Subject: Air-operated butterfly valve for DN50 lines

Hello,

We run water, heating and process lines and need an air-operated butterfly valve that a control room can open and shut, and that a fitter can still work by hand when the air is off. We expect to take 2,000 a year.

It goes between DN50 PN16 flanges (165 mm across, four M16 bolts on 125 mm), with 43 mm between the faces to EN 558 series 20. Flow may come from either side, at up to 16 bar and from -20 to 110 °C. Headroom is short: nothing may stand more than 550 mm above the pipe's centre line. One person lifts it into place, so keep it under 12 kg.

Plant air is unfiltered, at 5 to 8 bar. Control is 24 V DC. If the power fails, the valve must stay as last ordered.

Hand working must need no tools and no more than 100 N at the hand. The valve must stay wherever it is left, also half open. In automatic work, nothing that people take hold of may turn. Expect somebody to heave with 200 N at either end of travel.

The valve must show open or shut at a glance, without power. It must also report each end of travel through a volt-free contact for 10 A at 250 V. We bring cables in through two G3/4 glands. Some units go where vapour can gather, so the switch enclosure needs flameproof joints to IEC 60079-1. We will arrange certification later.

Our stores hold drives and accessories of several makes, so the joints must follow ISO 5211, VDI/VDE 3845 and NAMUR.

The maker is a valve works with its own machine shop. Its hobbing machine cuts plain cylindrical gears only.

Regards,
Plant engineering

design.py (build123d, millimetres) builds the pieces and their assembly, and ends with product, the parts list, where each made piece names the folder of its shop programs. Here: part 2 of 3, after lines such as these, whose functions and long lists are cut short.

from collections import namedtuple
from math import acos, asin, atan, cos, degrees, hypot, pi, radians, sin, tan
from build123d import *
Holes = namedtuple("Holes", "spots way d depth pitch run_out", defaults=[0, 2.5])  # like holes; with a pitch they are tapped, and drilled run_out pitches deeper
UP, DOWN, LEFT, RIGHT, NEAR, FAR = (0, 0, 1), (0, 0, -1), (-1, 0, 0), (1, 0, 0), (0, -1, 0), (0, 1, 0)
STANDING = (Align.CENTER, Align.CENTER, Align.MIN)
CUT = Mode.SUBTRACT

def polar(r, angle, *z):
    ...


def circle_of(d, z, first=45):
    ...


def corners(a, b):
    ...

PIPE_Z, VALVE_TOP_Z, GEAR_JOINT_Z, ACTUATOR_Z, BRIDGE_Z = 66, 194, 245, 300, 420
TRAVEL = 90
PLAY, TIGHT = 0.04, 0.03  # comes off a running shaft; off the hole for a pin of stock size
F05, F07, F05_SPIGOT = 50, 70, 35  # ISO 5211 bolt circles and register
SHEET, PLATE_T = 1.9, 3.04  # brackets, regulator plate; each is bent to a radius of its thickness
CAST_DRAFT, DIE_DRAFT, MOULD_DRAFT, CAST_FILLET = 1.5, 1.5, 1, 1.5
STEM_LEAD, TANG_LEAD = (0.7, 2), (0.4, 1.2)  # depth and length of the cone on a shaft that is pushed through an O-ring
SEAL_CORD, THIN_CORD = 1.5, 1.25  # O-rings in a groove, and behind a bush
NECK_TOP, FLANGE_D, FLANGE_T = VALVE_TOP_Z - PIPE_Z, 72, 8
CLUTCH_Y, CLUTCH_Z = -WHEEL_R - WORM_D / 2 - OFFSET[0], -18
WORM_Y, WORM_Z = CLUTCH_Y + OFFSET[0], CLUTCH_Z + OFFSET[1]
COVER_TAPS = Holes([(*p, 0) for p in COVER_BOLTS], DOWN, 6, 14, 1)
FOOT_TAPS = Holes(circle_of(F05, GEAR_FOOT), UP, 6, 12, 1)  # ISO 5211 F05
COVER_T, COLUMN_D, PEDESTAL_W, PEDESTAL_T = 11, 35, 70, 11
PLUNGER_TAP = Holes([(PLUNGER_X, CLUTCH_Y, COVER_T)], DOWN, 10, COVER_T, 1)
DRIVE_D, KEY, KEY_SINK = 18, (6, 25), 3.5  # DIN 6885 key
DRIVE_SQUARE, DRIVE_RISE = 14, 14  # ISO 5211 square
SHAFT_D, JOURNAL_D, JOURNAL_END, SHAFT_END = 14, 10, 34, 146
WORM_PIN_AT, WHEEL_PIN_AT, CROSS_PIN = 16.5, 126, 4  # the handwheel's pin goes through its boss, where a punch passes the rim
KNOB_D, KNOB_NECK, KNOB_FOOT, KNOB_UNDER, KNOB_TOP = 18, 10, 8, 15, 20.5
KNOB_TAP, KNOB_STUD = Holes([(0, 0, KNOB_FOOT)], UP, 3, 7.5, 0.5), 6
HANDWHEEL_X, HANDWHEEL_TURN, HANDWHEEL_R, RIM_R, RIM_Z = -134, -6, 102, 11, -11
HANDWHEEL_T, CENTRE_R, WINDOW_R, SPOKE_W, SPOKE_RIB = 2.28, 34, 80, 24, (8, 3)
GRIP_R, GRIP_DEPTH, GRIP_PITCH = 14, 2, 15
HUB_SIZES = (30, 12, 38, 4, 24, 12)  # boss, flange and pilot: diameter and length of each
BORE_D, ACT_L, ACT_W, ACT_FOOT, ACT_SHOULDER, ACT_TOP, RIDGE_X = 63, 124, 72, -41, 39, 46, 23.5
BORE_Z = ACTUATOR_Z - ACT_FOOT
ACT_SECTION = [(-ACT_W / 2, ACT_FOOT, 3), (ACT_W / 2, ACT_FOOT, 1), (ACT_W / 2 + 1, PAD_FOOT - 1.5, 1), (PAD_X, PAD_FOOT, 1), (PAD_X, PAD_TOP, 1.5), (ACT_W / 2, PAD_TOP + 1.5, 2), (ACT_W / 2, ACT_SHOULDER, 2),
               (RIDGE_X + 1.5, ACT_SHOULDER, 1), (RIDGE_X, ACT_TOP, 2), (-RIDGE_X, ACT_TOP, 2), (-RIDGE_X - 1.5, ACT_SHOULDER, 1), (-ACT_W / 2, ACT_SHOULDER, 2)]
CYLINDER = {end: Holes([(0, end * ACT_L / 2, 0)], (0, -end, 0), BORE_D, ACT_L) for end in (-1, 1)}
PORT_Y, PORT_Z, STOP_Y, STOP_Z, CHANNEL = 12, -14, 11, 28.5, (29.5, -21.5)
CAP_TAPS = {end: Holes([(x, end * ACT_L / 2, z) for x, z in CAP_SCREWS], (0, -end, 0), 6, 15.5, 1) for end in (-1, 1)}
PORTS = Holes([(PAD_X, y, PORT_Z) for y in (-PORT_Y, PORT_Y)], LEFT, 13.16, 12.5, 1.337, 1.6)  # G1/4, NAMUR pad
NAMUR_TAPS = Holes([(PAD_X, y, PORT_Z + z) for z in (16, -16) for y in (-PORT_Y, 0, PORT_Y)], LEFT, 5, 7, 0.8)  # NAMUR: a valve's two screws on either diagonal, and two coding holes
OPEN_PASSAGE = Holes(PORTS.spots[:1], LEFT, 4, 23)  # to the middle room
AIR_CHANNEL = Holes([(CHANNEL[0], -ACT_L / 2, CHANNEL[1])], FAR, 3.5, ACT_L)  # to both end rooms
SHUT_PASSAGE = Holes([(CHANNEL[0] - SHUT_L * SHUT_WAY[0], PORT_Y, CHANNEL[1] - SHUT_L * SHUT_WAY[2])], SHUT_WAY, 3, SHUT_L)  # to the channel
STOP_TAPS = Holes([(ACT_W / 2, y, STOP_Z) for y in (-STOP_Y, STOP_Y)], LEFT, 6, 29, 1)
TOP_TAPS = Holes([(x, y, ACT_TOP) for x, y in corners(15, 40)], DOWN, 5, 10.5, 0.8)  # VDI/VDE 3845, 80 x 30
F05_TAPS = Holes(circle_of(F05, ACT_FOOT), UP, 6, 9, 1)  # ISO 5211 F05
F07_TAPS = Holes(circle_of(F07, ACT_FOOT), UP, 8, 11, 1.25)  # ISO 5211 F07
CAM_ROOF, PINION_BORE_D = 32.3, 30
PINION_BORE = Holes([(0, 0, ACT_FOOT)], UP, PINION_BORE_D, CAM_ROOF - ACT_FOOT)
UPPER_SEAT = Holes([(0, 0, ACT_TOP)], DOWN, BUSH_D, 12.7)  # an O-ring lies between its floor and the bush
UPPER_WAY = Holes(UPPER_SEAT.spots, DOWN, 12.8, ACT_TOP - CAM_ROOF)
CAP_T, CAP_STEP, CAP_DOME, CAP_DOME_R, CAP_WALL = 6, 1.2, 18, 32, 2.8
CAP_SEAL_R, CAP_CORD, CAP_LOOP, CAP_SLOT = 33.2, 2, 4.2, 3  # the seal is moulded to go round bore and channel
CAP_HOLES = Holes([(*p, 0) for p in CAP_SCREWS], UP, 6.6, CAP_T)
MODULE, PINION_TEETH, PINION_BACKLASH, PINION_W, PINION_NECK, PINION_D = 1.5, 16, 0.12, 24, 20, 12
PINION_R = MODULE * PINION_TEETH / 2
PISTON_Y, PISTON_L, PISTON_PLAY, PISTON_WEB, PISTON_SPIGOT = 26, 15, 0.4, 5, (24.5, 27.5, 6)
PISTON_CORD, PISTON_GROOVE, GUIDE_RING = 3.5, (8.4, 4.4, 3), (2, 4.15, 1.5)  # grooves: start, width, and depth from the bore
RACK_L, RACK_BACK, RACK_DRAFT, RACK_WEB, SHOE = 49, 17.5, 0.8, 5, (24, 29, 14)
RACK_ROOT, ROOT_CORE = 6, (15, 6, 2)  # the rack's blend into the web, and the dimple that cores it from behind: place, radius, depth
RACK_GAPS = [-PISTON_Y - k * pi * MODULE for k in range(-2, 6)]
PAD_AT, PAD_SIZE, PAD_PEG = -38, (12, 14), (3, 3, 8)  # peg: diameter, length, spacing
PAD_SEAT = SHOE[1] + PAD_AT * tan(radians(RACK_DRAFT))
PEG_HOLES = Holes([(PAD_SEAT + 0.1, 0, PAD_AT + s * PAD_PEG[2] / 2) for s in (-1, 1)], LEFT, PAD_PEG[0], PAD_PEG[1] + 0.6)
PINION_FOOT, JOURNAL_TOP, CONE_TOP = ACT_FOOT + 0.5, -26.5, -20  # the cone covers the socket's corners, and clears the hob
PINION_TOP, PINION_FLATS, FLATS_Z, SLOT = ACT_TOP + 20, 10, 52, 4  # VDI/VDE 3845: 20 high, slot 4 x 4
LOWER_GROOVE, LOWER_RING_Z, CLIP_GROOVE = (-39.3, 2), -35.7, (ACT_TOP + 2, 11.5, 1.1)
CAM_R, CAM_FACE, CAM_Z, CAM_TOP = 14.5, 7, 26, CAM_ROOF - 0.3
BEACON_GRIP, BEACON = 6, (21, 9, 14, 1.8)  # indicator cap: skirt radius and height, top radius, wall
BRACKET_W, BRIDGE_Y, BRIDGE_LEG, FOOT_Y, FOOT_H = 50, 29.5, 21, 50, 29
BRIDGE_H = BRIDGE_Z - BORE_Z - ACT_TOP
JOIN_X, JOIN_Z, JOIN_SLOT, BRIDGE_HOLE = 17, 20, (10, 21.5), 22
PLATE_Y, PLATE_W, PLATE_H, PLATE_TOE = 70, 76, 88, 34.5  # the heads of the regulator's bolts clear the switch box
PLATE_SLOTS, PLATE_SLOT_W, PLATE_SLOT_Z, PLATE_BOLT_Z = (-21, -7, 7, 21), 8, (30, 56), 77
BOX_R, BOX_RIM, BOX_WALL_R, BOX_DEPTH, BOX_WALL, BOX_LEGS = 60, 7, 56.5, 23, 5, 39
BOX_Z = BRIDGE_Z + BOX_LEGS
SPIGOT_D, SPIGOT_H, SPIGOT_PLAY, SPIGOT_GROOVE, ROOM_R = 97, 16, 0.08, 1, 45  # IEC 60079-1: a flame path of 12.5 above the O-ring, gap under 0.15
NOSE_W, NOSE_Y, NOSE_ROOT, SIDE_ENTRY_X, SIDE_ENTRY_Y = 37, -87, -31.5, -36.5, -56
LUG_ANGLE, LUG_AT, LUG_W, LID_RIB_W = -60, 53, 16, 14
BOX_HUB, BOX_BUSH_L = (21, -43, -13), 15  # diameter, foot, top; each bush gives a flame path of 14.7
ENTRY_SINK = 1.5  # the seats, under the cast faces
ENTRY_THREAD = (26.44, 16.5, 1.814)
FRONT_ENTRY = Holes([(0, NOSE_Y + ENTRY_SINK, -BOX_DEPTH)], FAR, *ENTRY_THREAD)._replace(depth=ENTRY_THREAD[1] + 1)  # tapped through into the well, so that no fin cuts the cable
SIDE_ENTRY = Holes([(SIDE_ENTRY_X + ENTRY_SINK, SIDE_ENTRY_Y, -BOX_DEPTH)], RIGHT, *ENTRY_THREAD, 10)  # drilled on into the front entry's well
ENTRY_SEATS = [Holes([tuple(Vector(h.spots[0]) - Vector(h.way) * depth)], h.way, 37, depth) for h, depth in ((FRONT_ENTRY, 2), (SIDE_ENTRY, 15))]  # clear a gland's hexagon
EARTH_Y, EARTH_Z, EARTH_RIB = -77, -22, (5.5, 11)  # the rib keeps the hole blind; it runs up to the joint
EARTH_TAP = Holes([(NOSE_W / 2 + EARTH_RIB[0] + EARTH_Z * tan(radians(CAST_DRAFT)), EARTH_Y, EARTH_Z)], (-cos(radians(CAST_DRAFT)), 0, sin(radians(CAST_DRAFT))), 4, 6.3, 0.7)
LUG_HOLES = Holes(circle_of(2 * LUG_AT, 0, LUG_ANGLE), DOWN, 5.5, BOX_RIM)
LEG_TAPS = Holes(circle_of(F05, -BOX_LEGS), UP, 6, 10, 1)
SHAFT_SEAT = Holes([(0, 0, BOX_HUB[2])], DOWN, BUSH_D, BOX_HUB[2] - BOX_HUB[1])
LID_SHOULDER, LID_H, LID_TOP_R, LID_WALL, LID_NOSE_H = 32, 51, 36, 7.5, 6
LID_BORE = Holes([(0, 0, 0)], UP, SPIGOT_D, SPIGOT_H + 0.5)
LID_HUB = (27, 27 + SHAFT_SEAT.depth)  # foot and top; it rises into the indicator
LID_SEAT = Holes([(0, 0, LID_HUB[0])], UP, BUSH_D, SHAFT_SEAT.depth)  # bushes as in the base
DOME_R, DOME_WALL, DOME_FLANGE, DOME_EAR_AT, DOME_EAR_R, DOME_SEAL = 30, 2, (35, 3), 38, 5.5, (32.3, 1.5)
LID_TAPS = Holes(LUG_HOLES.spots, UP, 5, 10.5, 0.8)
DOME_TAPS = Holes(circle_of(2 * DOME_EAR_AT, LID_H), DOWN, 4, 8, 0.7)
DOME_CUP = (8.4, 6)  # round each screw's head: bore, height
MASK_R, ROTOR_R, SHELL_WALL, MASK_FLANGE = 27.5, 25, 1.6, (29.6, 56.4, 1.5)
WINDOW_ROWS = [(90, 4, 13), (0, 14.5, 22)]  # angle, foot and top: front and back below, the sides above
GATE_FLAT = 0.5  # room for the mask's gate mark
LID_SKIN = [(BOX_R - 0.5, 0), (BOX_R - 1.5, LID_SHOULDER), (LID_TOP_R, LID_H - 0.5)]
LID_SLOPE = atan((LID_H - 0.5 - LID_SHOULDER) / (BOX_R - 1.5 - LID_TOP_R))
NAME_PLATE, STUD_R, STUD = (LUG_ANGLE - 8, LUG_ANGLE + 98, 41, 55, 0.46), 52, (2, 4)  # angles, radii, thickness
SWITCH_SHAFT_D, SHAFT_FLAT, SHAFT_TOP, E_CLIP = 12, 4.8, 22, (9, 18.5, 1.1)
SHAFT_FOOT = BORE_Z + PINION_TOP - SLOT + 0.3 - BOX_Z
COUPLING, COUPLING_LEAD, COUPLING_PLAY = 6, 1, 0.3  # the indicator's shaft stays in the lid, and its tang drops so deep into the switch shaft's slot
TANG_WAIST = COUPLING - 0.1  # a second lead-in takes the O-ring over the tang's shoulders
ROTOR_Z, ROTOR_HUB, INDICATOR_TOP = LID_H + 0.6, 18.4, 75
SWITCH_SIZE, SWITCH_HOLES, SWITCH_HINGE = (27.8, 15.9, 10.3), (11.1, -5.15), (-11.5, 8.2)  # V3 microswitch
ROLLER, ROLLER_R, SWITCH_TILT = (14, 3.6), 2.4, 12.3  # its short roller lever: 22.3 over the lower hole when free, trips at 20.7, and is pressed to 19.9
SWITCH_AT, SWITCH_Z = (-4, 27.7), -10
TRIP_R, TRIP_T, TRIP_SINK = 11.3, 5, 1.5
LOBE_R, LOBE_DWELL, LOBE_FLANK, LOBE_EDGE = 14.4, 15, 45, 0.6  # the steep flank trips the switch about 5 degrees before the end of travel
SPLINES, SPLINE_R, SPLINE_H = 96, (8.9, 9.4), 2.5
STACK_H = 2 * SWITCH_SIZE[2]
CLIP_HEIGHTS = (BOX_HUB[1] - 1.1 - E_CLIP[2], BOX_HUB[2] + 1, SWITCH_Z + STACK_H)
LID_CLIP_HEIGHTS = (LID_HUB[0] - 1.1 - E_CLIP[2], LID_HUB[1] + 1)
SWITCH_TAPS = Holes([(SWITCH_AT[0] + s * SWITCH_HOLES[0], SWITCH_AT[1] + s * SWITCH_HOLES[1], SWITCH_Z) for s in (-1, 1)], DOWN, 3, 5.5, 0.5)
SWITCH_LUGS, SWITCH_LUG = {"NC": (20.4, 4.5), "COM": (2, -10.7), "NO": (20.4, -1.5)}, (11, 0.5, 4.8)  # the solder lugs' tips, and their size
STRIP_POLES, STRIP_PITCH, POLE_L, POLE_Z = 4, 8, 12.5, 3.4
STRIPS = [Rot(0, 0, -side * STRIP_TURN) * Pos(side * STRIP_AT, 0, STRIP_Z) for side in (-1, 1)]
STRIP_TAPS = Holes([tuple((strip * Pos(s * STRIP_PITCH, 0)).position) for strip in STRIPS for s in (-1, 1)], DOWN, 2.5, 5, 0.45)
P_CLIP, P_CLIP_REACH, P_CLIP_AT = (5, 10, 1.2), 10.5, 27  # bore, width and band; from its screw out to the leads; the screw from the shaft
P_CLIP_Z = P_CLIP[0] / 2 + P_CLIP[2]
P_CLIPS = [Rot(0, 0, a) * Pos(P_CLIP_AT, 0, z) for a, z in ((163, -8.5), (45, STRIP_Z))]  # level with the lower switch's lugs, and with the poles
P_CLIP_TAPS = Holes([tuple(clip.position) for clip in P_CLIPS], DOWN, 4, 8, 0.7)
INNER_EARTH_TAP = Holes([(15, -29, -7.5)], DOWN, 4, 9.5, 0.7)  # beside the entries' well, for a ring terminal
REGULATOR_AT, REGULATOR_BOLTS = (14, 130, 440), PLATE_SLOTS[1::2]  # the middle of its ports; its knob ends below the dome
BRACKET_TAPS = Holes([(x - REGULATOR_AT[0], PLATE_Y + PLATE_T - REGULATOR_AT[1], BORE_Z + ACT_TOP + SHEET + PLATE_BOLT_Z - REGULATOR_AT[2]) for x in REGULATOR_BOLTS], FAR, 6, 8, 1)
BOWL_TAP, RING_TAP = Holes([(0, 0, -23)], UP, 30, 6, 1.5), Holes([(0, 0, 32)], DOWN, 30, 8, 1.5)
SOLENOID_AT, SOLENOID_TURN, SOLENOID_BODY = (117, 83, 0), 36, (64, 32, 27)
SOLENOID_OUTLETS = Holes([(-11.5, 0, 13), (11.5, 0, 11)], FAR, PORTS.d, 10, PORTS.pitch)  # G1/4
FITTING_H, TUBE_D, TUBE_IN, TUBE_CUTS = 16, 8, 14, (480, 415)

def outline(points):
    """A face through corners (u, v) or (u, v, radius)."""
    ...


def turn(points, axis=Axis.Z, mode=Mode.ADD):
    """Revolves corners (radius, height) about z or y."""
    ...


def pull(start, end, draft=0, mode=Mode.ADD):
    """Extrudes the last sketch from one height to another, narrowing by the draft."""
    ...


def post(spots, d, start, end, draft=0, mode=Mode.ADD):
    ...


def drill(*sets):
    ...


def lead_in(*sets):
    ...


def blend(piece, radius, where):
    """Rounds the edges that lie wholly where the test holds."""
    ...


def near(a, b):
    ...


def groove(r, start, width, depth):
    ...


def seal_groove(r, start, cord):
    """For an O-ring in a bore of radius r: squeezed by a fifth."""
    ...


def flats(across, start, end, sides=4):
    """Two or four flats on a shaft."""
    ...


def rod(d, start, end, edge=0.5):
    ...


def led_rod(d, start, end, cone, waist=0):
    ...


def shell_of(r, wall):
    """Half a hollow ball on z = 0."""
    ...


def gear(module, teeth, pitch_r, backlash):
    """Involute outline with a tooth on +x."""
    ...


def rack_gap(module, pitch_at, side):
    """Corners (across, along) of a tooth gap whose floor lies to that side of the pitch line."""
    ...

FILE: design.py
def knob_profile():
    r, neck = KNOB_D / 2, KNOB_NECK / 2
    return [(neck - 0.5, KNOB_FOOT), (neck, KNOB_FOOT + 0.5), (neck, KNOB_UNDER), (r - 0.7, KNOB_UNDER), (r, KNOB_UNDER + 0.7), (r, KNOB_TOP - 0.7), (r - 0.7, KNOB_TOP)]


def make_plunger_knob():
    """Its rim is knurled, as is the guide's."""
    with BuildPart() as knob:
        turn([(0, KNOB_FOOT), *knob_profile(), (0, KNOB_TOP)])
        drill(KNOB_TAP)
    return knob.part


def handwheel_form(inset, skirt=0):
    """All that lies within the dish's outer face, less inset; the rim is curled, or ends in a straight skirt."""
    r, rim = HANDWHEEL_R - RIM_R, RIM_R - inset
    start = Vector(CENTRE_R - 2, -HANDWHEEL_T)
    to_rim = Vector(r, RIM_Z) - start
    slope = asin(RIM_R / to_rim.length) - atan(to_rim.Y / to_rim.X)
    knee = (start.X + inset * tan(slope / 2), start.Y + inset, 12 + inset)
    corner = (r + rim, knee[1] - (r + rim - knee[0]) * tan(slope), rim)
    top = [(r + rim, RIM_Z + skirt), (0, RIM_Z + skirt)] if skirt else [(r + rim, RIM_Z + rim, rim - 0.01), (r - 1, RIM_Z + rim), (r - 1, RIM_R), (0, RIM_R)]
    with BuildPart() as form:
        turn([(0, knee[1]), knee, corner, *top])
        with PolarLocations(0, 4):
            with Locations(Pos(start.X, 0, start.Y) * Rot(0, degrees(slope), 0) * Pos(0, 0, SPOKE_RIB[0] - SPOKE_RIB[1]) * Rot(0, 90, 0)):
                with Locations((0, 0, 8), (0, 0, WINDOW_R - CENTRE_R + 2)):
                    Sphere(SPOKE_RIB[0] - inset)
                with Locations((0, 0, 8)):
                    Cylinder(SPOKE_RIB[0] - inset, WINDOW_R - CENTRE_R - 6, align=STANDING)
        post([(0, 0)], 2 * r, RIM_Z + skirt if skirt else RIM_R, 3 * RIM_R, mode=CUT)
        out, down = polar(RIM_R + GRIP_R - GRIP_DEPTH, -30)
        with Locations(*[polar(r + out, 45 + 90 * k + GRIP_PITCH * n, RIM_Z + down) for k in range(4) for n in (-1, 0, 1)]):
            Sphere(GRIP_R + inset, mode=CUT)
    return form.part


def handwheel_windows():
    with BuildSketch() as windows:
        Circle(WINDOW_R)
        Circle(CENTRE_R, mode=CUT)
        with PolarLocations(0, 2, 0, 180):
            Rectangle(3 * WINDOW_R, SPOKE_W, mode=CUT)
        fillet([v for v in windows.vertices() if hypot(v.X, v.Y) > WINDOW_R - 1], 11)
        fillet([v for v in windows.vertices() if hypot(v.X, v.Y) < CENTRE_R + 1], 5)
    return windows.sketch


def make_handwheel(skirt=0):
    with BuildPart() as wheel:
        add(handwheel_form(0, skirt))
        add(handwheel_form(HANDWHEEL_T, skirt), mode=CUT)
        extrude(handwheel_windows(), 3 * RIM_R, both=True, mode=CUT)
        Cylinder(HUB_SIZES[4] / 2 + 0.1, 3 * RIM_R, mode=CUT)
    return wheel.part


def hub_profile():
    boss, boss_l, flange, flange_l, pilot, pilot_l = HUB_SIZES
    return [(boss / 2 - 1, boss_l), (boss / 2, boss_l - 1), (boss / 2, flange_l), (flange / 2, flange_l), (flange / 2, 0), (pilot / 2, 0), (pilot / 2, 1 - pilot_l), (pilot / 2 - 1, -pilot_l)]


HUB_PIN_HOLE = Holes([(HUB_SIZES[0] / 2, 0, -HANDWHEEL_X - WHEEL_PIN_AT)], LEFT, CROSS_PIN, HUB_SIZES[0])


def make_hub():
    with BuildPart() as hub:
        turn([(SHAFT_D / 2, HUB_SIZES[1]), *hub_profile(), (SHAFT_D / 2, -HUB_SIZES[5])])
        drill(HUB_PIN_HOLE)
    return hub.part


# Actuator
def make_actuator_body():
    with BuildPart() as body:
        extrude(Plane.XZ * outline(ACT_SECTION), ACT_L / 2, both=True)
        drill(CYLINDER[1], PINION_BORE, UPPER_SEAT, UPPER_WAY, F05_TAPS, F07_TAPS, TOP_TAPS, *CAP_TAPS.values())
        lead_in(*CYLINDER.values(), PINION_BORE, UPPER_SEAT)
        drill(PORTS, NAMUR_TAPS, STOP_TAPS, OPEN_PASSAGE, AIR_CHANNEL, SHUT_PASSAGE)
    return body.part


def seal_loop(grow=0):
    """The keyhole that the cap's seal follows."""
    with BuildSketch() as loop:
        Circle(CAP_SEAL_R + grow)
        SlotCenterPoint(Vector(CHANNEL) / 2, CHANNEL, 2 * (CAP_LOOP + grow))
        fillet([v for v in loop.vertices() if near(hypot(v.X, v.Y), CAP_SEAL_R + grow) and v.Y < -1], 2.4 - grow)
    return loop.sketch


def make_cap_seal():
    way = seal_loop().face().outer_wire()
    with BuildPart() as seal:
        with BuildSketch(Plane(way @ 0, z_dir=way % 0)):
            Circle(CAP_CORD / 2)
        sweep(path=way)
    return seal.part


def cap_casting(stock=0):
    depth, inner = 0.8 * CAP_CORD, CAP_DOME_R - CAP_WALL
    with BuildPart() as cap:
        with BuildSketch():
            add(outline(ACT_SECTION))
        pull(-stock, CAP_T - CAP_STEP, DIE_DRAFT)
        with BuildSketch():
            with Locations((0, (ACT_FOOT + ACT_SHOULDER) / 2)):
                RectangleRounded(ACT_W - 3, ACT_SHOULDER - ACT_FOOT - 3, 3)
        pull(CAP_T - CAP_STEP, CAP_T, 10)
        turn([(0, CAP_T - 1), (CAP_DOME_R + 2, CAP_T - 1), (CAP_DOME_R + 2, CAP_T), (CAP_DOME_R, CAP_T, 2), (CAP_DOME_R - 1.5, CAP_DOME, 2), (0, CAP_DOME)])
        turn([(0, -stock), (inner + 0.6, -stock), (inner - 1.2, CAP_DOME - CAP_WALL, 1.5), (0, CAP_DOME - CAP_WALL)], mode=CUT)
        with BuildSketch():
            add(seal_loop(0.62 * CAP_CORD))
            add(seal_loop(-0.62 * CAP_CORD), mode=CUT)
            SlotCenterPoint(Vector(CHANNEL) / 2, CHANNEL, CAP_SLOT)  # leads the air into the end room
            Circle(inner - 2, mode=CUT)
        pull(-stock, depth, mode=CUT)
    return cap.part


def make_cap(end):
    """The near and the far cap are mirror images."""
    with BuildPart() as cap:
        add(cap_casting())
        drill(CAP_HOLES)
    return cap.part if end < 0 else cap.part.mirror(Plane.YZ)


def piston_casting(stock=0):
    r, (inner, outer, rise) = (BORE_D - PISTON_PLAY) / 2 + stock, PISTON_SPIGOT
    tip, lean = PINION_R - MODULE - 0.15, tan(radians(DIE_DRAFT))
    side = [(tip, PINION_W / 2), (RACK_BACK, PINION_W / 2), (RACK_BACK, RACK_WEB / 2 + 1.5), (RACK_BACK + 1.5, RACK_WEB / 2), (SHOE[0] - 1.5, RACK_WEB / 2), (SHOE[0], RACK_WEB / 2 + 1.5), (SHOE[0], SHOE[2] / 2), (SHOE[1], SHOE[2] / 2)]
    with BuildPart() as piston:
        turn([(0, 0), (r + stock * PISTON_L * lean, 0), (r, PISTON_L), (outer, PISTON_L), (outer - rise * lean, PISTON_L + rise), (inner, PISTON_L + rise), (inner - 1, PISTON_WEB, 2), (0, PISTON_WEB)])
        with BuildSketch():
            add(outline([(x, -y) for x, y in side] + side[::-1]))
        pull(0, -RACK_L, RACK_DRAFT)
        blend(piston, RACK_ROOT, lambda p: near(p.Z, 0) and (near(p.X, tip) or near(abs(p.Y), PINION_W / 2)))
        with Locations((ROOT_CORE[0], 0, PISTON_WEB + ROOT_CORE[1] - ROOT_CORE[2])):
            Sphere(ROOT_CORE[1], mode=CUT)
    return piston.part


def make_piston():
    with BuildPart() as piston:
        add(piston_casting())
        groove(BORE_D / 2, *PISTON_GROOVE)
        groove(BORE_D / 2, *GUIDE_RING)
        with BuildSketch(Plane.XZ):
            with Locations(*[(0, z) for z in RACK_GAPS]):
                add(outline(rack_gap(MODULE, PINION_R, 1)))
        extrude(amount=PINION_W, both=True, mode=CUT)
        drill(PEG_HOLES)
    return piston.part


def make_rack_pad():
    """Acetal shoe behind the rack; its own z points to the bore's wall."""
    with BuildPart() as pad:
        with BuildSketch():
            RectangleRounded(PAD_SIZE[1], PAD_SIZE[0], 1)
        pull(0, 4, MOULD_DRAFT)
        with Locations(Pos(0, 0, -PAD_SEAT) * Rot(0, 90, 0)):
            Cylinder(BORE_D / 2 - 0.1, 2 * PAD_SIZE[1], mode=Mode.INTERSECT)
        post([(s * PAD_PEG[2] / 2, 0) for s in (-1, 1)], PAD_PEG[0] - 0.05, 0, -PAD_PEG[1])
    return pad.part


def pinion_profile():
    """Without the teeth: journal, cone, neck, the cam's collar and the shank."""
    journal, neck, top = (PINION_BORE_D - PISTON_PLAY) / 2, PINION_NECK / 2, (PINION_D - PLAY) / 2
    return [(0, PINION_FOOT), (journal - 0.5, PINION_FOOT), (journal, PINION_FOOT + 0.5), (journal, JOURNAL_TOP), (neck, CONE_TOP), (neck, CAM_Z), (CAM_R, CAM_Z),
            (CAM_R, CAM_TOP), (top + 0.5, CAM_TOP), (top, CAM_TOP + 0.5), (top, PINION_TOP - 0.5), (top - 0.5, PINION_TOP), (0, PINION_TOP)]


def make_pinion():
    with BuildPart() as pinion:
        turn(pinion_profile())
        extrude(gear(MODULE, PINION_TEETH, PINION_R, PINION_BACKLASH), PINION_W / 2, both=True)
        seal_groove(PINION_BORE_D / 2, *LOWER_GROOVE)
        groove(PINION_BORE_D / 2, LOWER_RING_Z, *GUIDE_RING[1:])
        groove(PINION_D / 2, CLIP_GROOVE[0], CLIP_GROOVE[2], (PINION_D - CLIP_GROOVE[1]) / 2)
        with Locations((0, 0, CAM_Z)):
            with PolarLocations(CAM_FACE + CAM_R / 2, 2, -TRAVEL, 2 * TRAVEL):  # the faces that meet the stop bolts
                Box(CAM_R, 2 * CAM_R, CAM_TOP - CAM_Z, align=STANDING, mode=CUT)
        flats(PINION_FLATS, FLATS_Z, PINION_TOP, 2)
        with Locations((0, 0, PINION_TOP)):
            Box(2 * PINION_D, SLOT, 2 * SLOT, mode=CUT)
        with Locations((0, 0, PINION_FOOT)):
            Box(DRIVE_SQUARE, DRIVE_SQUARE, DRIVE_RISE + 1, align=STANDING, mode=CUT)  # ISO 5211 square
        drill(Holes([(0, 0, PINION_FOOT)], UP, DRIVE_SQUARE, DRIVE_RISE + 3))
    return pinion.part


def make_beacon():
    """Indicator cap, pressed on the pinion's flats; its top is z = 0."""
    skirt, rise, top, wall = BEACON
    foot = ACT_TOP + 0.5 - PINION_TOP
    with BuildPart() as cap:
        turn([(0, 0), (top, 0, 2), (skirt - 0.3, foot + rise), (skirt, foot), (skirt - wall, foot), (skirt - wall - 0.3, foot + rise - 0.5), (top - 1, -wall), (0, -wall)])
        post([(0, 0)], PINION_D + 2 * wall, -wall, -BEACON_GRIP, MOULD_DRAFT)
        with BuildSketch():
            Circle(PINION_D / 2 - 0.06)
            Rectangle(2 * PINION_D, PINION_FLATS - 0.08, mode=Mode.INTERSECT)
        pull(0, -BEACON_GRIP, mode=CUT)
    return cap.part


# Brackets
def bent_sheet(points, width, thick=SHEET):
    """Sheet along x whose outer face runs through corners (y, z), turning left."""
    outer = [points[0], *[(*p, 2 * thick) for p in points[1:-1]], points[-1]]
    ways = [(Vector(b) - Vector(a)).normalized().rotate(Axis.Z, 90) * thick for a, b in zip(points, points[1:])]
    inner = [tuple(Vector(p) + a + b)[:2] for p, a, b in zip(points, [Vector(), *ways], [*ways, Vector()])]
    extrude(Plane.YZ * outline(outer + [inner[-1], *[(*p, thick) for p in inner[-2:0:-1]], inner[0]]), width / 2, both=True)


def make_bridge():
    with BuildPart() as bridge:
        bent_sheet([(BRIDGE_Y, BRIDGE_H - BRIDGE_LEG), (BRIDGE_Y, BRIDGE_H), (-BRIDGE_Y, BRIDGE_H), (-BRIDGE_Y, BRIDGE_H - BRIDGE_LEG)], BRACKET_W)
        fillet(bridge.edges().filter_by(Axis.Y).group_by(Axis.Z)[0], 3)
        drill(Holes(circle_of(F05, BRIDGE_H), DOWN, 6.6, SHEET), Holes([(0, 0, BRIDGE_H)], DOWN, BRIDGE_HOLE, SHEET))
        drill(Holes([(x, -BRIDGE_Y, JOIN_Z) for x in (-JOIN_X, JOIN_X)], FAR, 5.5, 2 * BRIDGE_Y))
    return bridge.part


def make_foot():
    with BuildPart() as foot:
        bent_sheet([(BRIDGE_Y, FOOT_H), (BRIDGE_Y, 0), (FOOT_Y, 0)], BRACKET_W)
        fillet(foot.edges().filter_by(Axis.Y).group_by(Axis.Z)[-1] + foot.edges().filter_by(Axis.Z).group_by(Axis.Y)[-1], 3)
        drill(Holes([(x, y, 0) for x, y, z in TOP_TAPS.spots if y > 0], UP, 5.5, SHEET))
        with BuildSketch(Plane.XZ):
            with Locations(*[(x, sum(JOIN_SLOT) / 2) for x in (-JOIN_X, JOIN_X)]):
                SlotCenterToCenter(JOIN_SLOT[1] - JOIN_SLOT[0], 5.5, rotation=90)
        extrude(amount=-FOOT_Y, mode=CUT)
    return foot.part


def make_plate():
    with BuildPart() as plate:
        bent_sheet([(PLATE_TOE, 0), (PLATE_Y + PLATE_T, 0), (PLATE_Y + PLATE_T, PLATE_H)], PLATE_W, PLATE_T)
        fillet(plate.edges().filter_by(Axis.Y).group_by(Axis.Z)[-1] + plate.edges().filter_by(Axis.Z).group_by(Axis.Y)[0], 2)
        drill(Holes([(x, y, 0) for x, y, z in TOP_TAPS.spots if y > 0], UP, 5.5, PLATE_T))
        drill(Holes([(x, PLATE_Y, PLATE_BOLT_Z) for x in REGULATOR_BOLTS], FAR, 6.6, PLATE_T))
        with BuildSketch(Plane.XZ):
            with Locations(*[(x, sum(PLATE_SLOT_Z) / 2) for x in PLATE_SLOTS]):
                SlotCenterToCenter(PLATE_SLOT_Z[1] - PLATE_SLOT_Z[0], PLATE_SLOT_W, rotation=90)
        extrude(amount=-2 * PLATE_Y, mode=CUT)
    return plate.part


# Switch box
def nose_plans(inset=0, end_inset=0):
    """The two cable entries in plan: middle, size along x and y, and the axis of each."""
    width, front, left = NOSE_W - 2 * inset, NOSE_Y + end_inset, SIDE_ENTRY_X + end_inset
    return [((0, (front + NOSE_ROOT - inset) / 2), width, NOSE_ROOT - inset - front, Axis.Y), ((left / 2, SIDE_ENTRY_Y), -left, width, Axis.X)]


def troughs(inset, end_inset, top):
    """The entries as troughs with round floors."""
    for middle, across, along, axis in nose_plans(inset, end_inset):
        with BuildPart() as trough:
            with BuildSketch():
                with Locations(middle):
                    Rectangle(across, along)
            r = NOSE_W / 2 - inset - 0.7
            pull(top, -BOX_DEPTH - r, CAST_DRAFT)
            fillet(trough.edges().filter_by(axis).group_by(Axis.Z)[0], r - 0.5)
        yield trough.part


def entry_well():
    """Behind the front thread, and under the joint face: both entries lead through it into the room."""
    return next(troughs(BOX_WALL - 0.5, ENTRY_THREAD[1] + ENTRY_SINK, -BOX_WALL))


def base_room(stock=0):
    floor = BOX_WALL - BOX_DEPTH
    with BuildPart() as room:
        turn([(0, SPIGOT_H + stock), (ROOM_R, SPIGOT_H + stock), (ROOM_R - 0.9, floor, 2), (0, floor)])
        post([(0, 0)], BOX_HUB[0], floor - 1, BOX_HUB[2] + stock, CAST_DRAFT, CUT)
        for holes, d in ((SWITCH_TAPS, 7.5), (STRIP_TAPS, 8.5), (INNER_EARTH_TAP, 10), (P_CLIP_TAPS, 10)):
            for spot in holes.spots:
                post([spot], d, floor - 1, spot[2] + stock, CAST_DRAFT, CUT)
    return room.part


def earth_rib(stock):
    with BuildPart() as rib:
        with BuildSketch():
            with Locations((NOSE_W / 2, EARTH_Y)):
                Rectangle(2 * EARTH_RIB[0], EARTH_RIB[1])
        pull(stock, EARTH_Z - 5, CAST_DRAFT)
        fillet(rib.edges().filter_by(Axis.X).group_by(Axis.Z)[0], 4.5)
    return rib.part


def spigot_profile():
    r = (SPIGOT_D - SPIGOT_PLAY) / 2
    return [(r - 0.5, SPIGOT_H), (r, SPIGOT_H - 0.5), (r, 0)]


def base_casting(stock=0):
    entries, hollows = [*troughs(0, 0, stock), earth_rib(stock)], [base_room(stock), entry_well()]
    spigot = [(SPIGOT_D / 2 + stock, SPIGOT_H + stock), (SPIGOT_D / 2 + 1.5 * stock, stock)] if stock else spigot_profile()
    with BuildPart() as base:
        turn([(0, SPIGOT_H + stock), *spigot, (BOX_R, stock), (BOX_R - 0.3, -BOX_RIM), (BOX_WALL_R, -BOX_RIM), (BOX_WALL_R - 0.5, -BOX_DEPTH, 5), (0, -BOX_DEPTH)])
        add(entries)
        with BuildSketch():
            with PolarLocations(LUG_AT, 4, LUG_ANGLE):
                RectangleRounded(LUG_W, LUG_W, 2)
        pull(stock, -BOX_DEPTH - 0.5, CAST_DRAFT)
        post(LEG_TAPS.spots, 12, -BOX_DEPTH, -BOX_LEGS - stock, CAST_DRAFT)
        post([(0, 0)], BOX_HUB[0], -BOX_DEPTH, BOX_HUB[1] - stock, CAST_DRAFT)
        add(hollows, mode=CUT)
        post(LUG_HOLES.spots, 10, -BOX_DEPTH - 1, -BOX_RIM, CAST_DRAFT, CUT)
    return base.part


def make_switch_base():
    with BuildPart() as base:
        add(base_casting())
        seal_groove(SPIGOT_D / 2, SPIGOT_GROOVE, SEAL_CORD)
        drill(*ENTRY_SEATS, FRONT_ENTRY, SIDE_ENTRY, EARTH_TAP, LUG_HOLES, LEG_TAPS, SHAFT_SEAT, SWITCH_TAPS, STRIP_TAPS, INNER_EARTH_TAP, P_CLIP_TAPS)
    return base.part


def on_roof(r, lift=0):
    """Radius and height of a point on the lid's sloping roof, or so far off it."""
    return r + lift * sin(LID_SLOPE), LID_SHOULDER + (LID_SKIN[1][0] - r) * tan(LID_SLOPE) + lift * cos(LID_SLOPE)


def stud_holes(d, lift, depth):
    r, z = on_roof(STUD_R, lift)
    return [Holes([polar(r, a, z)], polar(-sin(LID_SLOPE), a, -cos(LID_SLOPE)), d, depth) for a in (LUG_ANGLE, LUG_ANGLE + 90)]

def lid_room(stock=0):
    r, top = SPIGOT_D / 2 - 1, LID_H - LID_WALL
    with BuildPart() as room:
        turn([(0, -stock), (r, -stock), (r - 0.8, LID_SHOULDER, 4), (LID_TOP_R - 3.5, top, 3), (0, top)])
        post(DOME_TAPS.spots, 10, LID_H, LID_H - 14, CAST_DRAFT, CUT)
        post([(0, 0)], BOX_HUB[0] + 1.5, LID_H, LID_HUB[0] - stock, CAST_DRAFT, CUT)
    return room.part


def lid_casting(stock=0):
    (a, _), shoulder, top = LID_SKIN
    with BuildPart() as lid:
        turn([(0, -stock), (a, -stock), (*shoulder, 6), top, (LID_TOP_R, LID_H + stock), (0, LID_H + stock)])
        with BuildSketch():
            for middle, across, along, axis in nose_plans():
                with Locations(middle):
                    Rectangle(across, along)
        pull(-stock, LID_NOSE_H, CAST_DRAFT)
        with BuildSketch():  # ribs over the screws
            with PolarLocations(BOX_R - 4, 4, LUG_ANGLE):
                RectangleRounded(10, LID_RIB_W, 1.5)
        pull(-stock, LID_SHOULDER - 2, CAST_DRAFT)
        post(DOME_TAPS.spots, 10, LID_H - 10, LID_H + stock, CAST_DRAFT)
        post([(0, 0)], BOX_HUB[0], LID_H, LID_HUB[1] + stock, CAST_DRAFT)
        add(lid_room(stock), mode=CUT)
    return lid.part


def make_switch_lid():
    r, cord = DOME_SEAL
    with BuildPart() as lid:
        add(lid_casting())
        turn([(r + s * 2 / 3 * cord, z) for s, z in ((-1, LID_H + 1), (-1, LID_H - 0.8 * cord), (1, LID_H - 0.8 * cord), (1, LID_H + 1))], mode=CUT)
        drill(LID_BORE, LID_SEAT, LID_TAPS, DOME_TAPS, *stud_holes(STUD[0], 0, STUD[1] + 0.5))
        lead_in(LID_BORE)
    return lid.part


def make_name_plate():
    first, last, inner, outer, thick = NAME_PLATE
    section = [(r, on_roof(r)[1] + lift / cos(LID_SLOPE)) for r, lift in ((inner, 0), (outer, 0), (outer, thick), (inner, thick))]
    with BuildPart() as plate:
        revolve(Rot(0, 0, first) * Plane.XZ.location * outline(section), Axis.Z, last - first)
        post(DOME_TAPS.spots, 14, 0, LID_H + 1, mode=CUT)
        drill(*stud_holes(STUD[0] + 0.3, 1, 2))
    return plate.part


def keyed_flange(grow, height, mode):
    with BuildSketch() as flange:
        Circle(MASK_FLANGE[0] + grow)
        Rectangle(MASK_FLANGE[1] + 2 * grow, 3 * DOME_R, mode=Mode.INTERSECT)
    extrude(flange.sketch, height, mode=mode)


def make_dome():
    with BuildPart() as dome:
        with BuildSketch() as flange:
            Circle(DOME_FLANGE[0])
            with PolarLocations(DOME_EAR_AT - 3, 4, 45):
                SlotCenterToCenter(6, 2 * DOME_EAR_R)
        pull(0, DOME_FLANGE[1], MOULD_DRAFT)
        post(DOME_TAPS.spots, 2 * DOME_EAR_R + 0.6, 0, DOME_CUP[1], MOULD_DRAFT)
        post(DOME_TAPS.spots, DOME_CUP[0], DOME_CUP[1], DOME_FLANGE[1], MOULD_DRAFT, CUT)
        shell_of(DOME_R, DOME_WALL)
        keyed_flange(0.2, MASK_FLANGE[2] + 0.1, CUT)
        post(DOME_TAPS.spots, 4.5, 0, DOME_FLANGE[1], mode=CUT)
    return dome.part


def quadrants(turned, start, end):
    """Takes two opposite quarters out of a half ball, between two heights."""
    with BuildSketch() as quarters:
        with PolarLocations(0, 2, turned):
            Polygon((8, 0), (40, -32), (40, 32), align=None)
    extrude(Pos(0, 0, start) * quarters.sketch, end - start, taper=-MOULD_DRAFT, mode=CUT)


def make_mask():
    with BuildPart() as mask:
        keyed_flange(0, MASK_FLANGE[2], Mode.ADD)
        shell_of(MASK_R, SHELL_WALL)
        for row in WINDOW_ROWS:
            quadrants(*row)
        with Locations((0, MASK_FLANGE[0])):
            Box(DOME_R, 2 * GATE_FLAT, 2 * MASK_FLANGE[2], mode=CUT)
    return mask.part


def d_bore(play, start, end):
    """Fits the switch shaft's flat."""
    with BuildSketch() as bore:
        Circle(SWITCH_SHAFT_D / 2 + play)
        with Locations((SHAFT_FLAT + play + 5, 0)):
            Rectangle(10, 2 * SWITCH_SHAFT_D, mode=CUT)
    extrude(Pos(0, 0, start) * bore.sketch, end - start, mode=CUT)


def make_rotor():
    """SHUT and OPEN are printed on alternate quarters, in two rows, the upper a quarter turn on; each row fills its own windows in the mask."""
    with BuildPart() as rotor:
        shell_of(ROTOR_R, SHELL_WALL)
        post([(0, 0)], SWITCH_SHAFT_D + 2 * SHELL_WALL + 0.2, ROTOR_R - SHELL_WALL, ROTOR_HUB, MOULD_DRAFT)
        d_bore(-PLAY - 0.02, ROTOR_HUB, ROTOR_R)
    return rotor.part


def flat_and_grooves(start, clips):
    """Of the box's two shafts."""
    with Locations((SHAFT_FLAT + 5, 0, start)):
        Box(10, 2 * SWITCH_SHAFT_D, INDICATOR_TOP - start, align=STANDING, mode=CUT)
    for z in clips:
        groove(SWITCH_SHAFT_D / 2, z, E_CLIP[2] + 0.05, (SWITCH_SHAFT_D - E_CLIP[0]) / 2)


def make_indicator_shaft():
    """The rotor is pressed down to the end of its flat."""
    foot = SHAFT_TOP - COUPLING + 1
    with BuildPart() as shaft:
        led_rod(SWITCH_SHAFT_D - PLAY, foot, INDICATOR_TOP, TANG_LEAD, TANG_WAIST)
        flats(SLOT - COUPLING_PLAY, foot, foot + COUPLING, 2)
        flat_and_grooves(ROTOR_Z + ROTOR_HUB, LID_CLIP_HEIGHTS)
    return shaft.part


def make_switch_shaft():
    with BuildPart() as shaft:
        rod(SWITCH_SHAFT_D - PLAY, SHAFT_FOOT + SLOT + 1, SHAFT_TOP)
        rod(PINION_FLATS - 0.5, SHAFT_FOOT, SHAFT_FOOT + 2 * SLOT)
        flats(SLOT - 0.1, SHAFT_FOOT, SHAFT_FOOT + SLOT + 0.5, 2)  # VDI/VDE 3845 tang
        flat_and_grooves(SWITCH_Z, CLIP_HEIGHTS)
        with BuildSketch(Plane.YZ):
            side = [(SLOT / 2, SHAFT_TOP - COUPLING), (SLOT / 2, SHAFT_TOP - COUPLING_LEAD), (SLOT / 2 + COUPLING_LEAD, SHAFT_TOP)]
            add(outline(side + [(-y, z) for y, z in side[::-1]]))
        extrude(amount=SWITCH_SHAFT_D, both=True, mode=CUT)
    return shaft.part


def spline(play):
    return outline([polar(SPLINE_R[k % 2] + play, 180 * k / SPLINES) for k in range(2 * SPLINES)])


def make_spline_hub():
    with BuildPart() as hub:
        post([(0, 0)], 2 * SPLINE_R[1] + 2.6, 0, TRIP_SINK)
        extrude(Pos(0, 0, TRIP_SINK) * spline(0), SPLINE_H)
        d_bore(-PLAY - 0.02, 0, TRIP_SINK + SPLINE_H)
    return hub.part


def make_trip_cam():
    """Pushed off its spline against the spring, it can be turned to a new trip point."""
    flank, lean = (LOBE_R - LOBE_EDGE) * cos(radians(LOBE_FLANK)) + LOBE_EDGE, LOBE_DWELL / 2 + LOBE_FLANK
    with BuildPart() as cam:
        with BuildSketch() as lobe:
            Polygon((0, 0), polar(flank, 90 - lean), (0, flank / cos(radians(lean))), polar(flank, 90 + lean), align=None)
            Circle(LOBE_R, mode=Mode.INTERSECT)
            fillet(lobe.vertices().group_by(Axis.Y)[-1], LOBE_EDGE)
            Circle(TRIP_R)
        pull(0, TRIP_T, 0.5)
        extrude(spline(0.1), SPLINE_H + 0.2, mode=CUT)
        post([(0, 0)], SWITCH_SHAFT_D + 0.4, 0, TRIP_T, mode=CUT)
    return cam.part


def make_spring(sizes):
    wire, outside, fitted, _ = sizes
    return make_sleeve(outside - 2 * wire, outside, fitted)


# Bought parts
HEXAGON = {5: (8, 3.5, 4.7), 6: (10, 4, 5.2), 10: (16, 6.4, 5)}  # across flats, head, nut
PLUG_L = 11
WASHER, LOCK_WASHER = {4: (4.3, 9, 0.8), 5: (5.3, 10, 1), 6: (6.4, 12, 1.6)}, (4.1, 7.6, 0.9)


def hexagon(across, start, end, mode=Mode.ADD):
    with BuildSketch() as face:
        RegularPolygon(across / 2, 6, major_radius=False)
    extrude(Pos(0, 0, start) * face.sketch, end - start, mode=mode)


def hex_head(across, height):
    hexagon(across, 0, height)
    turn([(0, 0), (across / 2, 0), (across, across / 3.5), (across, height - across / 3.5), (across / 2, height), (0, height)], mode=Mode.INTERSECT)


def shank(d, length):
    turn([(0, 0), (d / 2, 0), (d / 2, d / 10 - length), (0.4 * d, -length), (0, -length)])


def make_bolt(d, length):
    with BuildPart() as bolt:
        hex_head(*HEXAGON[d][:2])
        shank(d, length)
    return bolt.part


def make_nut(d):
    with BuildPart() as nut:
        hex_head(HEXAGON[d][0], HEXAGON[d][2])
        Cylinder(d / 2, 3 * d, mode=CUT)
    return nut.part


def make_socket_screw(d, length):
    r = (1.5 * d + 1) / 2
    with BuildPart() as screw:
        turn([(0, 0), (r, 0), (r, 0.9 * d), (r - d / 12, d), (0, d)])
        hexagon(d - 1, 0.45 * d, d, CUT)
        shank(d, length)
    return screw.part


def make_pan_screw(d, length):
    r, height = {2.5: (2.5, 2.1), 3: (2.8, 2.4), 4: (4, 3.1), 5: (4.75, 3.7)}[d]
    with BuildPart() as screw:
        turn([(0, 0), (r, 0), (r, height, 0.55 * height), (0, height)])
        with Locations((0, 0, height)):
            with PolarLocations(0, 2, 0, 180):
                Box(d, d / 5, height, mode=CUT)
        shank(d, length)
    return screw.part


def make_stud():
    with BuildPart() as stud:
        turn([(0, 0), (1.75, 0), (1.75, 1.2, 1.1), (0, 1.2)])
        shank(*STUD)
    return stud.part


def make_set_screw(d, length):
    with BuildPart() as screw:
        shank(d, length)
        hexagon(d / 2, -d / 2, 0, CUT)
    return screw.part


def make_sleeve(bore, outside, length):
    """Bush, washer or ring on z = 0."""
    with BuildPart() as sleeve:
        Cylinder(outside / 2, length, align=STANDING)
        Cylinder(bore / 2, 3 * length, mode=CUT)
    return sleeve.part


def make_flanged_bush(length=12):
    """Bore 12, outside 14; its flange stands on z = 0."""
    with BuildPart() as bush:
        turn([(6, 1 - length), (6.54, 1 - length), (7, 1.8 - length), (7, 0), (10, 0), (10, 1, 0.2), (6.3, 1), (6, 0.7)])
    return bush.part


def make_pin(d, length, bore=0):
    with BuildPart() as pin:
        rod(d, 0, length, d / 10)
        if bore:
            Cylinder(bore / 2, 2 * length, mode=CUT)
    return pin.part


def make_o_ring(bore, cord):
    with BuildPart() as ring:
        Torus((bore + cord) / 2, cord / 2)
    return ring.part


def make_groove_ring(d, cord, depth=None):
    """An O-ring in a groove of that depth under a bore of diameter d."""
    return make_o_ring(d - (depth or 0.8 * cord) - cord, cord)


def make_clip(groove_d, outside, thick, gap):
    with BuildPart() as clip:
        add(make_sleeve(groove_d, outside, thick))
        with BuildSketch():
            Polygon((-gap / 2, 0), (-0.6 * gap, -outside), (0.6 * gap, -outside), (gap / 2, 0), align=None)
        extrude(amount=thick, mode=CUT)
    return clip.part


def make_key():
    with BuildPart() as key:
        with BuildSketch(Plane.YZ):
            SlotOverall(KEY[1], KEY[0], rotation=90)
        extrude(amount=KEY[0])
    return key.part


def make_entry_plug():
    with BuildPart() as plug:
        turn([(0, -PLUG_L), (ENTRY_THREAD[0] / 2, -PLUG_L), (ENTRY_THREAD[0] / 2, 0), (14, 0), (14, 2.5, 1), (10.5, 2.5), (10.5, 0), (9, 0), (8.5, 2 - PLUG_L, 1), (0, 2 - PLUG_L)])
    return plug.part


def make_switch_body():
    length, height, thick = SWITCH_SIZE
    with BuildPart() as body:
        with BuildSketch():
            RectangleRounded(length, height, 1)
            with Locations(SWITCH_HOLES, (-SWITCH_HOLES[0], -SWITCH_HOLES[1])):
                Circle(1.55, mode=CUT)
        extrude(amount=thick)
        with Locations(*[(*SWITCH_HINGE, z) for z in (1.2, thick - 1.2)]):
            Box(3, 2, 2.4)
        with Locations((*SWITCH_HINGE, thick / 2)):
            Cylinder(0.8, thick - 2, mode=CUT)
        with Locations(*[(*tip, thick / 2) for tip in SWITCH_LUGS.values()]):
            Box(*SWITCH_LUG, align=(Align.MAX, Align.CENTER, Align.CENTER))
            with Locations(Location((-2.4, 0, 0), (90, 0, 0))):
                Cylinder(1.2, 1, mode=CUT)  # the eye that the wire is hooked through
        with Locations((SWITCH_LUGS["COM"][0] - SWITCH_LUG[0], -height / 2 - 3, thick / 2)):  # the common's root
            Box(SWITCH_LUG[1], 4, SWITCH_LUG[2], align=(Align.MIN, Align.MIN, Align.CENTER))
    return body.part


def make_switch_lever():
    """Origin on its hinge; its roller is drawn as one with it."""
    with BuildPart() as lever:
        Cylinder(0.7, SWITCH_SIZE[2] - 2.2)
        with Locations((ROLLER[0] / 2, 0.65)):
            Box(ROLLER[0], 0.5, 4.4)
        with Locations((ROLLER[0] - 1, 1.4)):
            Box(2, 2, 4.4)
        with Locations(ROLLER):
            Cylinder(ROLLER_R, 4.8)
    return lever.part


def make_strip_housing():
    with BuildPart() as strip:
        Box((STRIP_POLES - 0.5) * STRIP_PITCH, 5, 2.5, align=STANDING)
        with GridLocations(STRIP_PITCH, 1, STRIP_POLES, 1):
            Box(STRIP_PITCH - 1, 16.5, 6.4, align=STANDING)
            with Locations((0, -4.2), (0, 4.2)):
                Cylinder(3, 13, align=STANDING)
            with Locations((0, -4.2, POLE_Z), (0, 4.2, POLE_Z)):
                Cylinder(2.05, 13, align=STANDING, mode=CUT)
            with Locations(Location((0, 0, POLE_Z), (90, 0, 0))):
                Cylinder(2.23, 17, mode=CUT)
        with GridLocations(STRIP_PITCH, 1, STRIP_POLES - 1, 1):
            Cylinder(1.35, 26, mode=CUT)
    return strip.part


def make_strip_clamps():
    with BuildPart() as clamps:
        with GridLocations(STRIP_PITCH, 1, STRIP_POLES, 1):
            with Locations((0, -4.2, POLE_Z), (0, 4.2, POLE_Z)):
                Cylinder(2, 8, align=STANDING)
            with Locations(Location((0, 0, POLE_Z), (90, 0, 0))):
                Cylinder(2.2, POLE_L)
                Cylinder(1.4, POLE_L, mode=CUT)
    return clamps.part


def make_p_clip():
    """Drawn shut; origin under its screw, and the leads run along y."""
    bore, width, band = P_CLIP
    with BuildPart() as clip:
        Cylinder(width / 2, 2 * band, align=STANDING)
        Box(P_CLIP_REACH, width, 2 * band, align=(Align.MIN, Align.CENTER, Align.MIN))
        with Locations(Location((P_CLIP_REACH, 0, P_CLIP_Z), (90, 0, 0))):
            Cylinder(bore / 2 + band, width)
            Cylinder(bore / 2, width, mode=CUT)
        Cylinder(2.2, width, mode=CUT)
    return clip.part


def make_fitting_body():
    with BuildPart() as body:
        hex_head(16, 9)
        rod(14, 8, FITTING_H - 2.5, 0.8)
        shank(PORTS.d, 7)
        Cylinder(2.75, 3 * FITTING_H, mode=CUT)
        post([(0, 0)], TUBE_D, FITTING_H - TUBE_IN, FITTING_H, mode=CUT)
        post([(0, 0)], TUBE_D + 2, FITTING_H - 7, FITTING_H, mode=CUT)
        post([(0, 0)], TUBE_D + 3.5, FITTING_H - 7, FITTING_H - 5.5, mode=CUT)
    return body.part


def make_fitting_collar():
    with BuildPart() as collar:
        rod(13.5, FITTING_H - 2.5, FITTING_H, 0.6)
        rod(TUBE_D + 1.9, FITTING_H - 7, FITTING_H - 1)
        rod(TUBE_D + 3.4, FITTING_H - 7, FITTING_H - 5.5)
        Cylinder(TUBE_D / 2, 3 * FITTING_H, mode=CUT)
    return collar.part


def ribbed(d, start, end, ribs, depth, bore=0):
    with BuildPart() as ring:
        rod(d, start, end, 1)
        post([polar(d / 2, 360 * k / ribs) for k in range(ribs)], 2 * depth, start, end, mode=CUT)
        if bore:
            post([(0, 0)], bore, start, end, mode=CUT)
    return ring.part


def block(x, y, z, radius=1):
    with BuildPart() as box:
        with Locations((x[0], y[0], z[0])):
            Box(x[1] - x[0], y[1] - y[0], z[1] - z[0], align=Align.MIN)
        fillet(box.edges().filter_by(Axis.X), radius)
    return box.part


def make_regulator_body():
    """With its knob, gauge and bracket."""
    back, knob = PLATE_Y + PLATE_T - REGULATOR_AT[1], ribbed(28, 43, 65, 16, 0.9)
    with BuildPart() as body:
        turn([(0, -23), (18.5, -23), (19, 22, 2), (15, 22), (15, 35), (13.5, 36), (13.5, 44), (0, 44)])
        add([knob, block((-22, 22), (-10.5, 10.5), (-10, 10), 2), block((-28, 20), (back, back + 6), (14, 35), 0.5)])
        turn([(0, -19), (4.8, -19), (4.8, -21), (8, -21), (8, 21), (6, 21), (6, 26), (20.5, 26, 4), (20.5, 40), (21.5, 40), (21.5, 46, 2), (19, 46), (19, 44), (0, 44)], Axis.Y)
        with BuildSketch():
            Circle(19.5)
            Polygon((-20, back + 1), (-15, back + 1), (-15, back + 16), (15, back + 16), (15, back + 1), (20, back + 1), (19.5, 0), (-19.5, 0), align=None)
        pull(22, 22 + SHEET)
        drill(Holes([(22, 0, 0)], LEFT, PORTS.d, 10), Holes([(-22, 0, 0)], RIGHT, PORTS.d, 10), BOWL_TAP._replace(pitch=0))  # G1/4 in and out
        drill(BRACKET_TAPS)
    return body.part


def make_regulator_bowl():
    with BuildPart() as bowl:
        turn([(4, -77), (15, -77, 8), (15.5, -38), (17.5, -38), (17.5, -23), (15, -23), (15, -17), (13.5, -17), (13, -75, 6), (4, -75)])
        with PolarLocations(17.5, 12):
            with Locations((0, 0, -32)):
                Box(2, 3, 12, mode=CUT)
    return bowl.part


def make_regulator_brass():
    """Filter element, and the drain in the bowl's floor."""
    with BuildPart() as brass:
        rod(16.5, -41, -17)
        turn([(0, -72), (7, -73), (7, -75), (4, -75), (4, -77), (7, -77), (7, -80), (4.5, -83), (4.5, -87), (2, -87), (2, -91), (2.5, -91), (2, -96), (0, -96)])
    return brass.part


def both_ends(*shapes, less=()):
    with BuildPart() as pair:
        add(shapes)
        mirror(about=Plane.YZ)
        add(less, mode=CUT)
    return pair.part


def make_solenoid_overrides():
    with BuildPart() as button:
        with Locations(Plane((48, 3, 13), z_dir=NEAR).location):
            Cylinder(4, 4.2, align=STANDING)
            Cylinder(5, 1.5, align=STANDING)
            with Locations((0, 0, 4.2)):
                Box(5, 0.9, 1.4, rotation=(0, 0, 40), mode=CUT)
    return both_ends(button.part)


def make_solenoid_coils():
    """Pilot blocks with their spigots, coils, coil nuts, and the plugs' screws and gland caps."""
    along, screw = Pos(0, 16, 14) * Rot(0, 90, 0), Pos(72, 54, 14) * Rot(-90, 0, 0) * make_pan_screw(3, 25)
    return both_ends(block((32, 56.5), (0, 32), (0, 27)), block((29, 60), (9, 23), (7, 21)), block((58, 87), (2, 32), (3, 25), 2), along * ribbed(20, 87, 95, 12, 0.8),
                     screw, Pos(0, 28, 0) * along * ribbed(12, 40, 44, 8, 0.5), less=make_solenoid_overrides())


def make_solenoid_body(coils):
    length, depth, height = SOLENOID_BODY
    with BuildPart() as body:
        add(both_ends(block((0, length / 2), (0, depth), (0, height)), less=coils))
        drill(SOLENOID_OUTLETS, Holes([(x, depth, height / 2) for x in (-18, 0, 18)], NEAR, PORTS.d, 10))  # supply and exhausts
        fixing = [(-25, 0, height - 4.5), (25, 0, 4.5)]
        drill(Holes(fixing, FAR, 4.3, depth), Holes(fixing, FAR, 7.5, 3))
    return body.part


def make_solenoid_plugs(coils):
    return both_ends(block((58, 86), (32, 54), (3.5, 24.5), 2), Pos(0, 44, 14) * Rot(0, 90, 0) * ribbed(15, 44, 58, 12, 0.5), less=coils)


def place(at, way=UP, spin=0):
    return Plane(at, z_dir=way).location * Rot(0, 0, spin)


def seats(frame, holes, lift, spin=0):
    """Places for the screws that go into these holes, their heads lift away from the mouths."""
    return [frame * place(Vector(p) - Vector(holes.way) * lift, -Vector(holes.way), spin) for p in holes.spots]


if __name__ == "__main__":
    valve, gearbox, actuator, top = Pos(0, 0, PIPE_Z), Pos(0, 0, GEAR_JOINT_Z), Pos(0, 0, BORE_Z), Pos(0, 0, BORE_Z + ACT_TOP)
    box, dome = Pos(0, 0, BOX_Z), Pos(0, 0, BOX_Z + LID_H)
    regulator, solenoid = Pos(*REGULATOR_AT), Pos(*SOLENOID_AT) * Rot(0, 0, SOLENOID_TURN)
    clutch_at, worm_at = (0, CLUTCH_Y, GEAR_JOINT_Z + CLUTCH_Z), (0, WORM_Y, GEAR_JOINT_Z + WORM_Z)
    front, rear = Plane(clutch_at, FAR, RIGHT).location, Plane(clutch_at, NEAR, LEFT).location
    worm = Plane(worm_at, UP, LEFT).location
    handwheel = worm * Pos(0, 0, -HANDWHEEL_X) * Rot(180, 0, 0)
    ends = {-1: actuator * Plane((0, -ACT_L / 2, 0), RIGHT, NEAR).location, 1: actuator * Plane((0, ACT_L / 2, 0), LEFT, FAR).location}
    pistons = [actuator * Rot(0, 0, a) * Pos(0, PISTON_Y, 0) * Rot(-90, 0, 0) for a in (0, 180)]
    switches = [box * Pos(*SWITCH_AT, SWITCH_Z + k * SWITCH_SIZE[2]) * Rot(0, 0, 180) for k in (0, 1)]
    strips, p_clips = [box * seat for seat in STRIPS], [box * seat for seat in P_CLIPS]
    stack = [box * Pos(0, 0, SWITCH_Z), box * Pos(0, 0, SWITCH_Z + STACK_H) * Rot(180, 0, 0)]
    fittings = seats(actuator, PORTS, 0) + seats(solenoid, SOLENOID_OUTLETS, 0)
    plunger = gearbox * Pos(*PLUNGER_TAP.spots[0])
    m6, m5, m4 = WASHER[6][2], WASHER[5][2], WASHER[4][2]
    m6_seats = seats(gearbox, FOOT_TAPS, FLANGE_T) + seats(actuator, F05_TAPS, PEDESTAL_T) + seats(gearbox, COVER_TAPS, COVER_T) + seats(box, LEG_TAPS, SHEET) + [top * place((x, PLATE_Y, SHEET + PLATE_BOLT_Z), NEAR) for x in REGULATOR_BOLTS]
    m5_seats = [top * Pos(x, y, SHEET + (PLATE_T if y > 0 else 0)) for x, y, z in TOP_TAPS.spots] + [top * place((x, y, JOIN_Z), (0, y, 0)) for x, y in corners(JOIN_X, BRIDGE_Y + SHEET)]
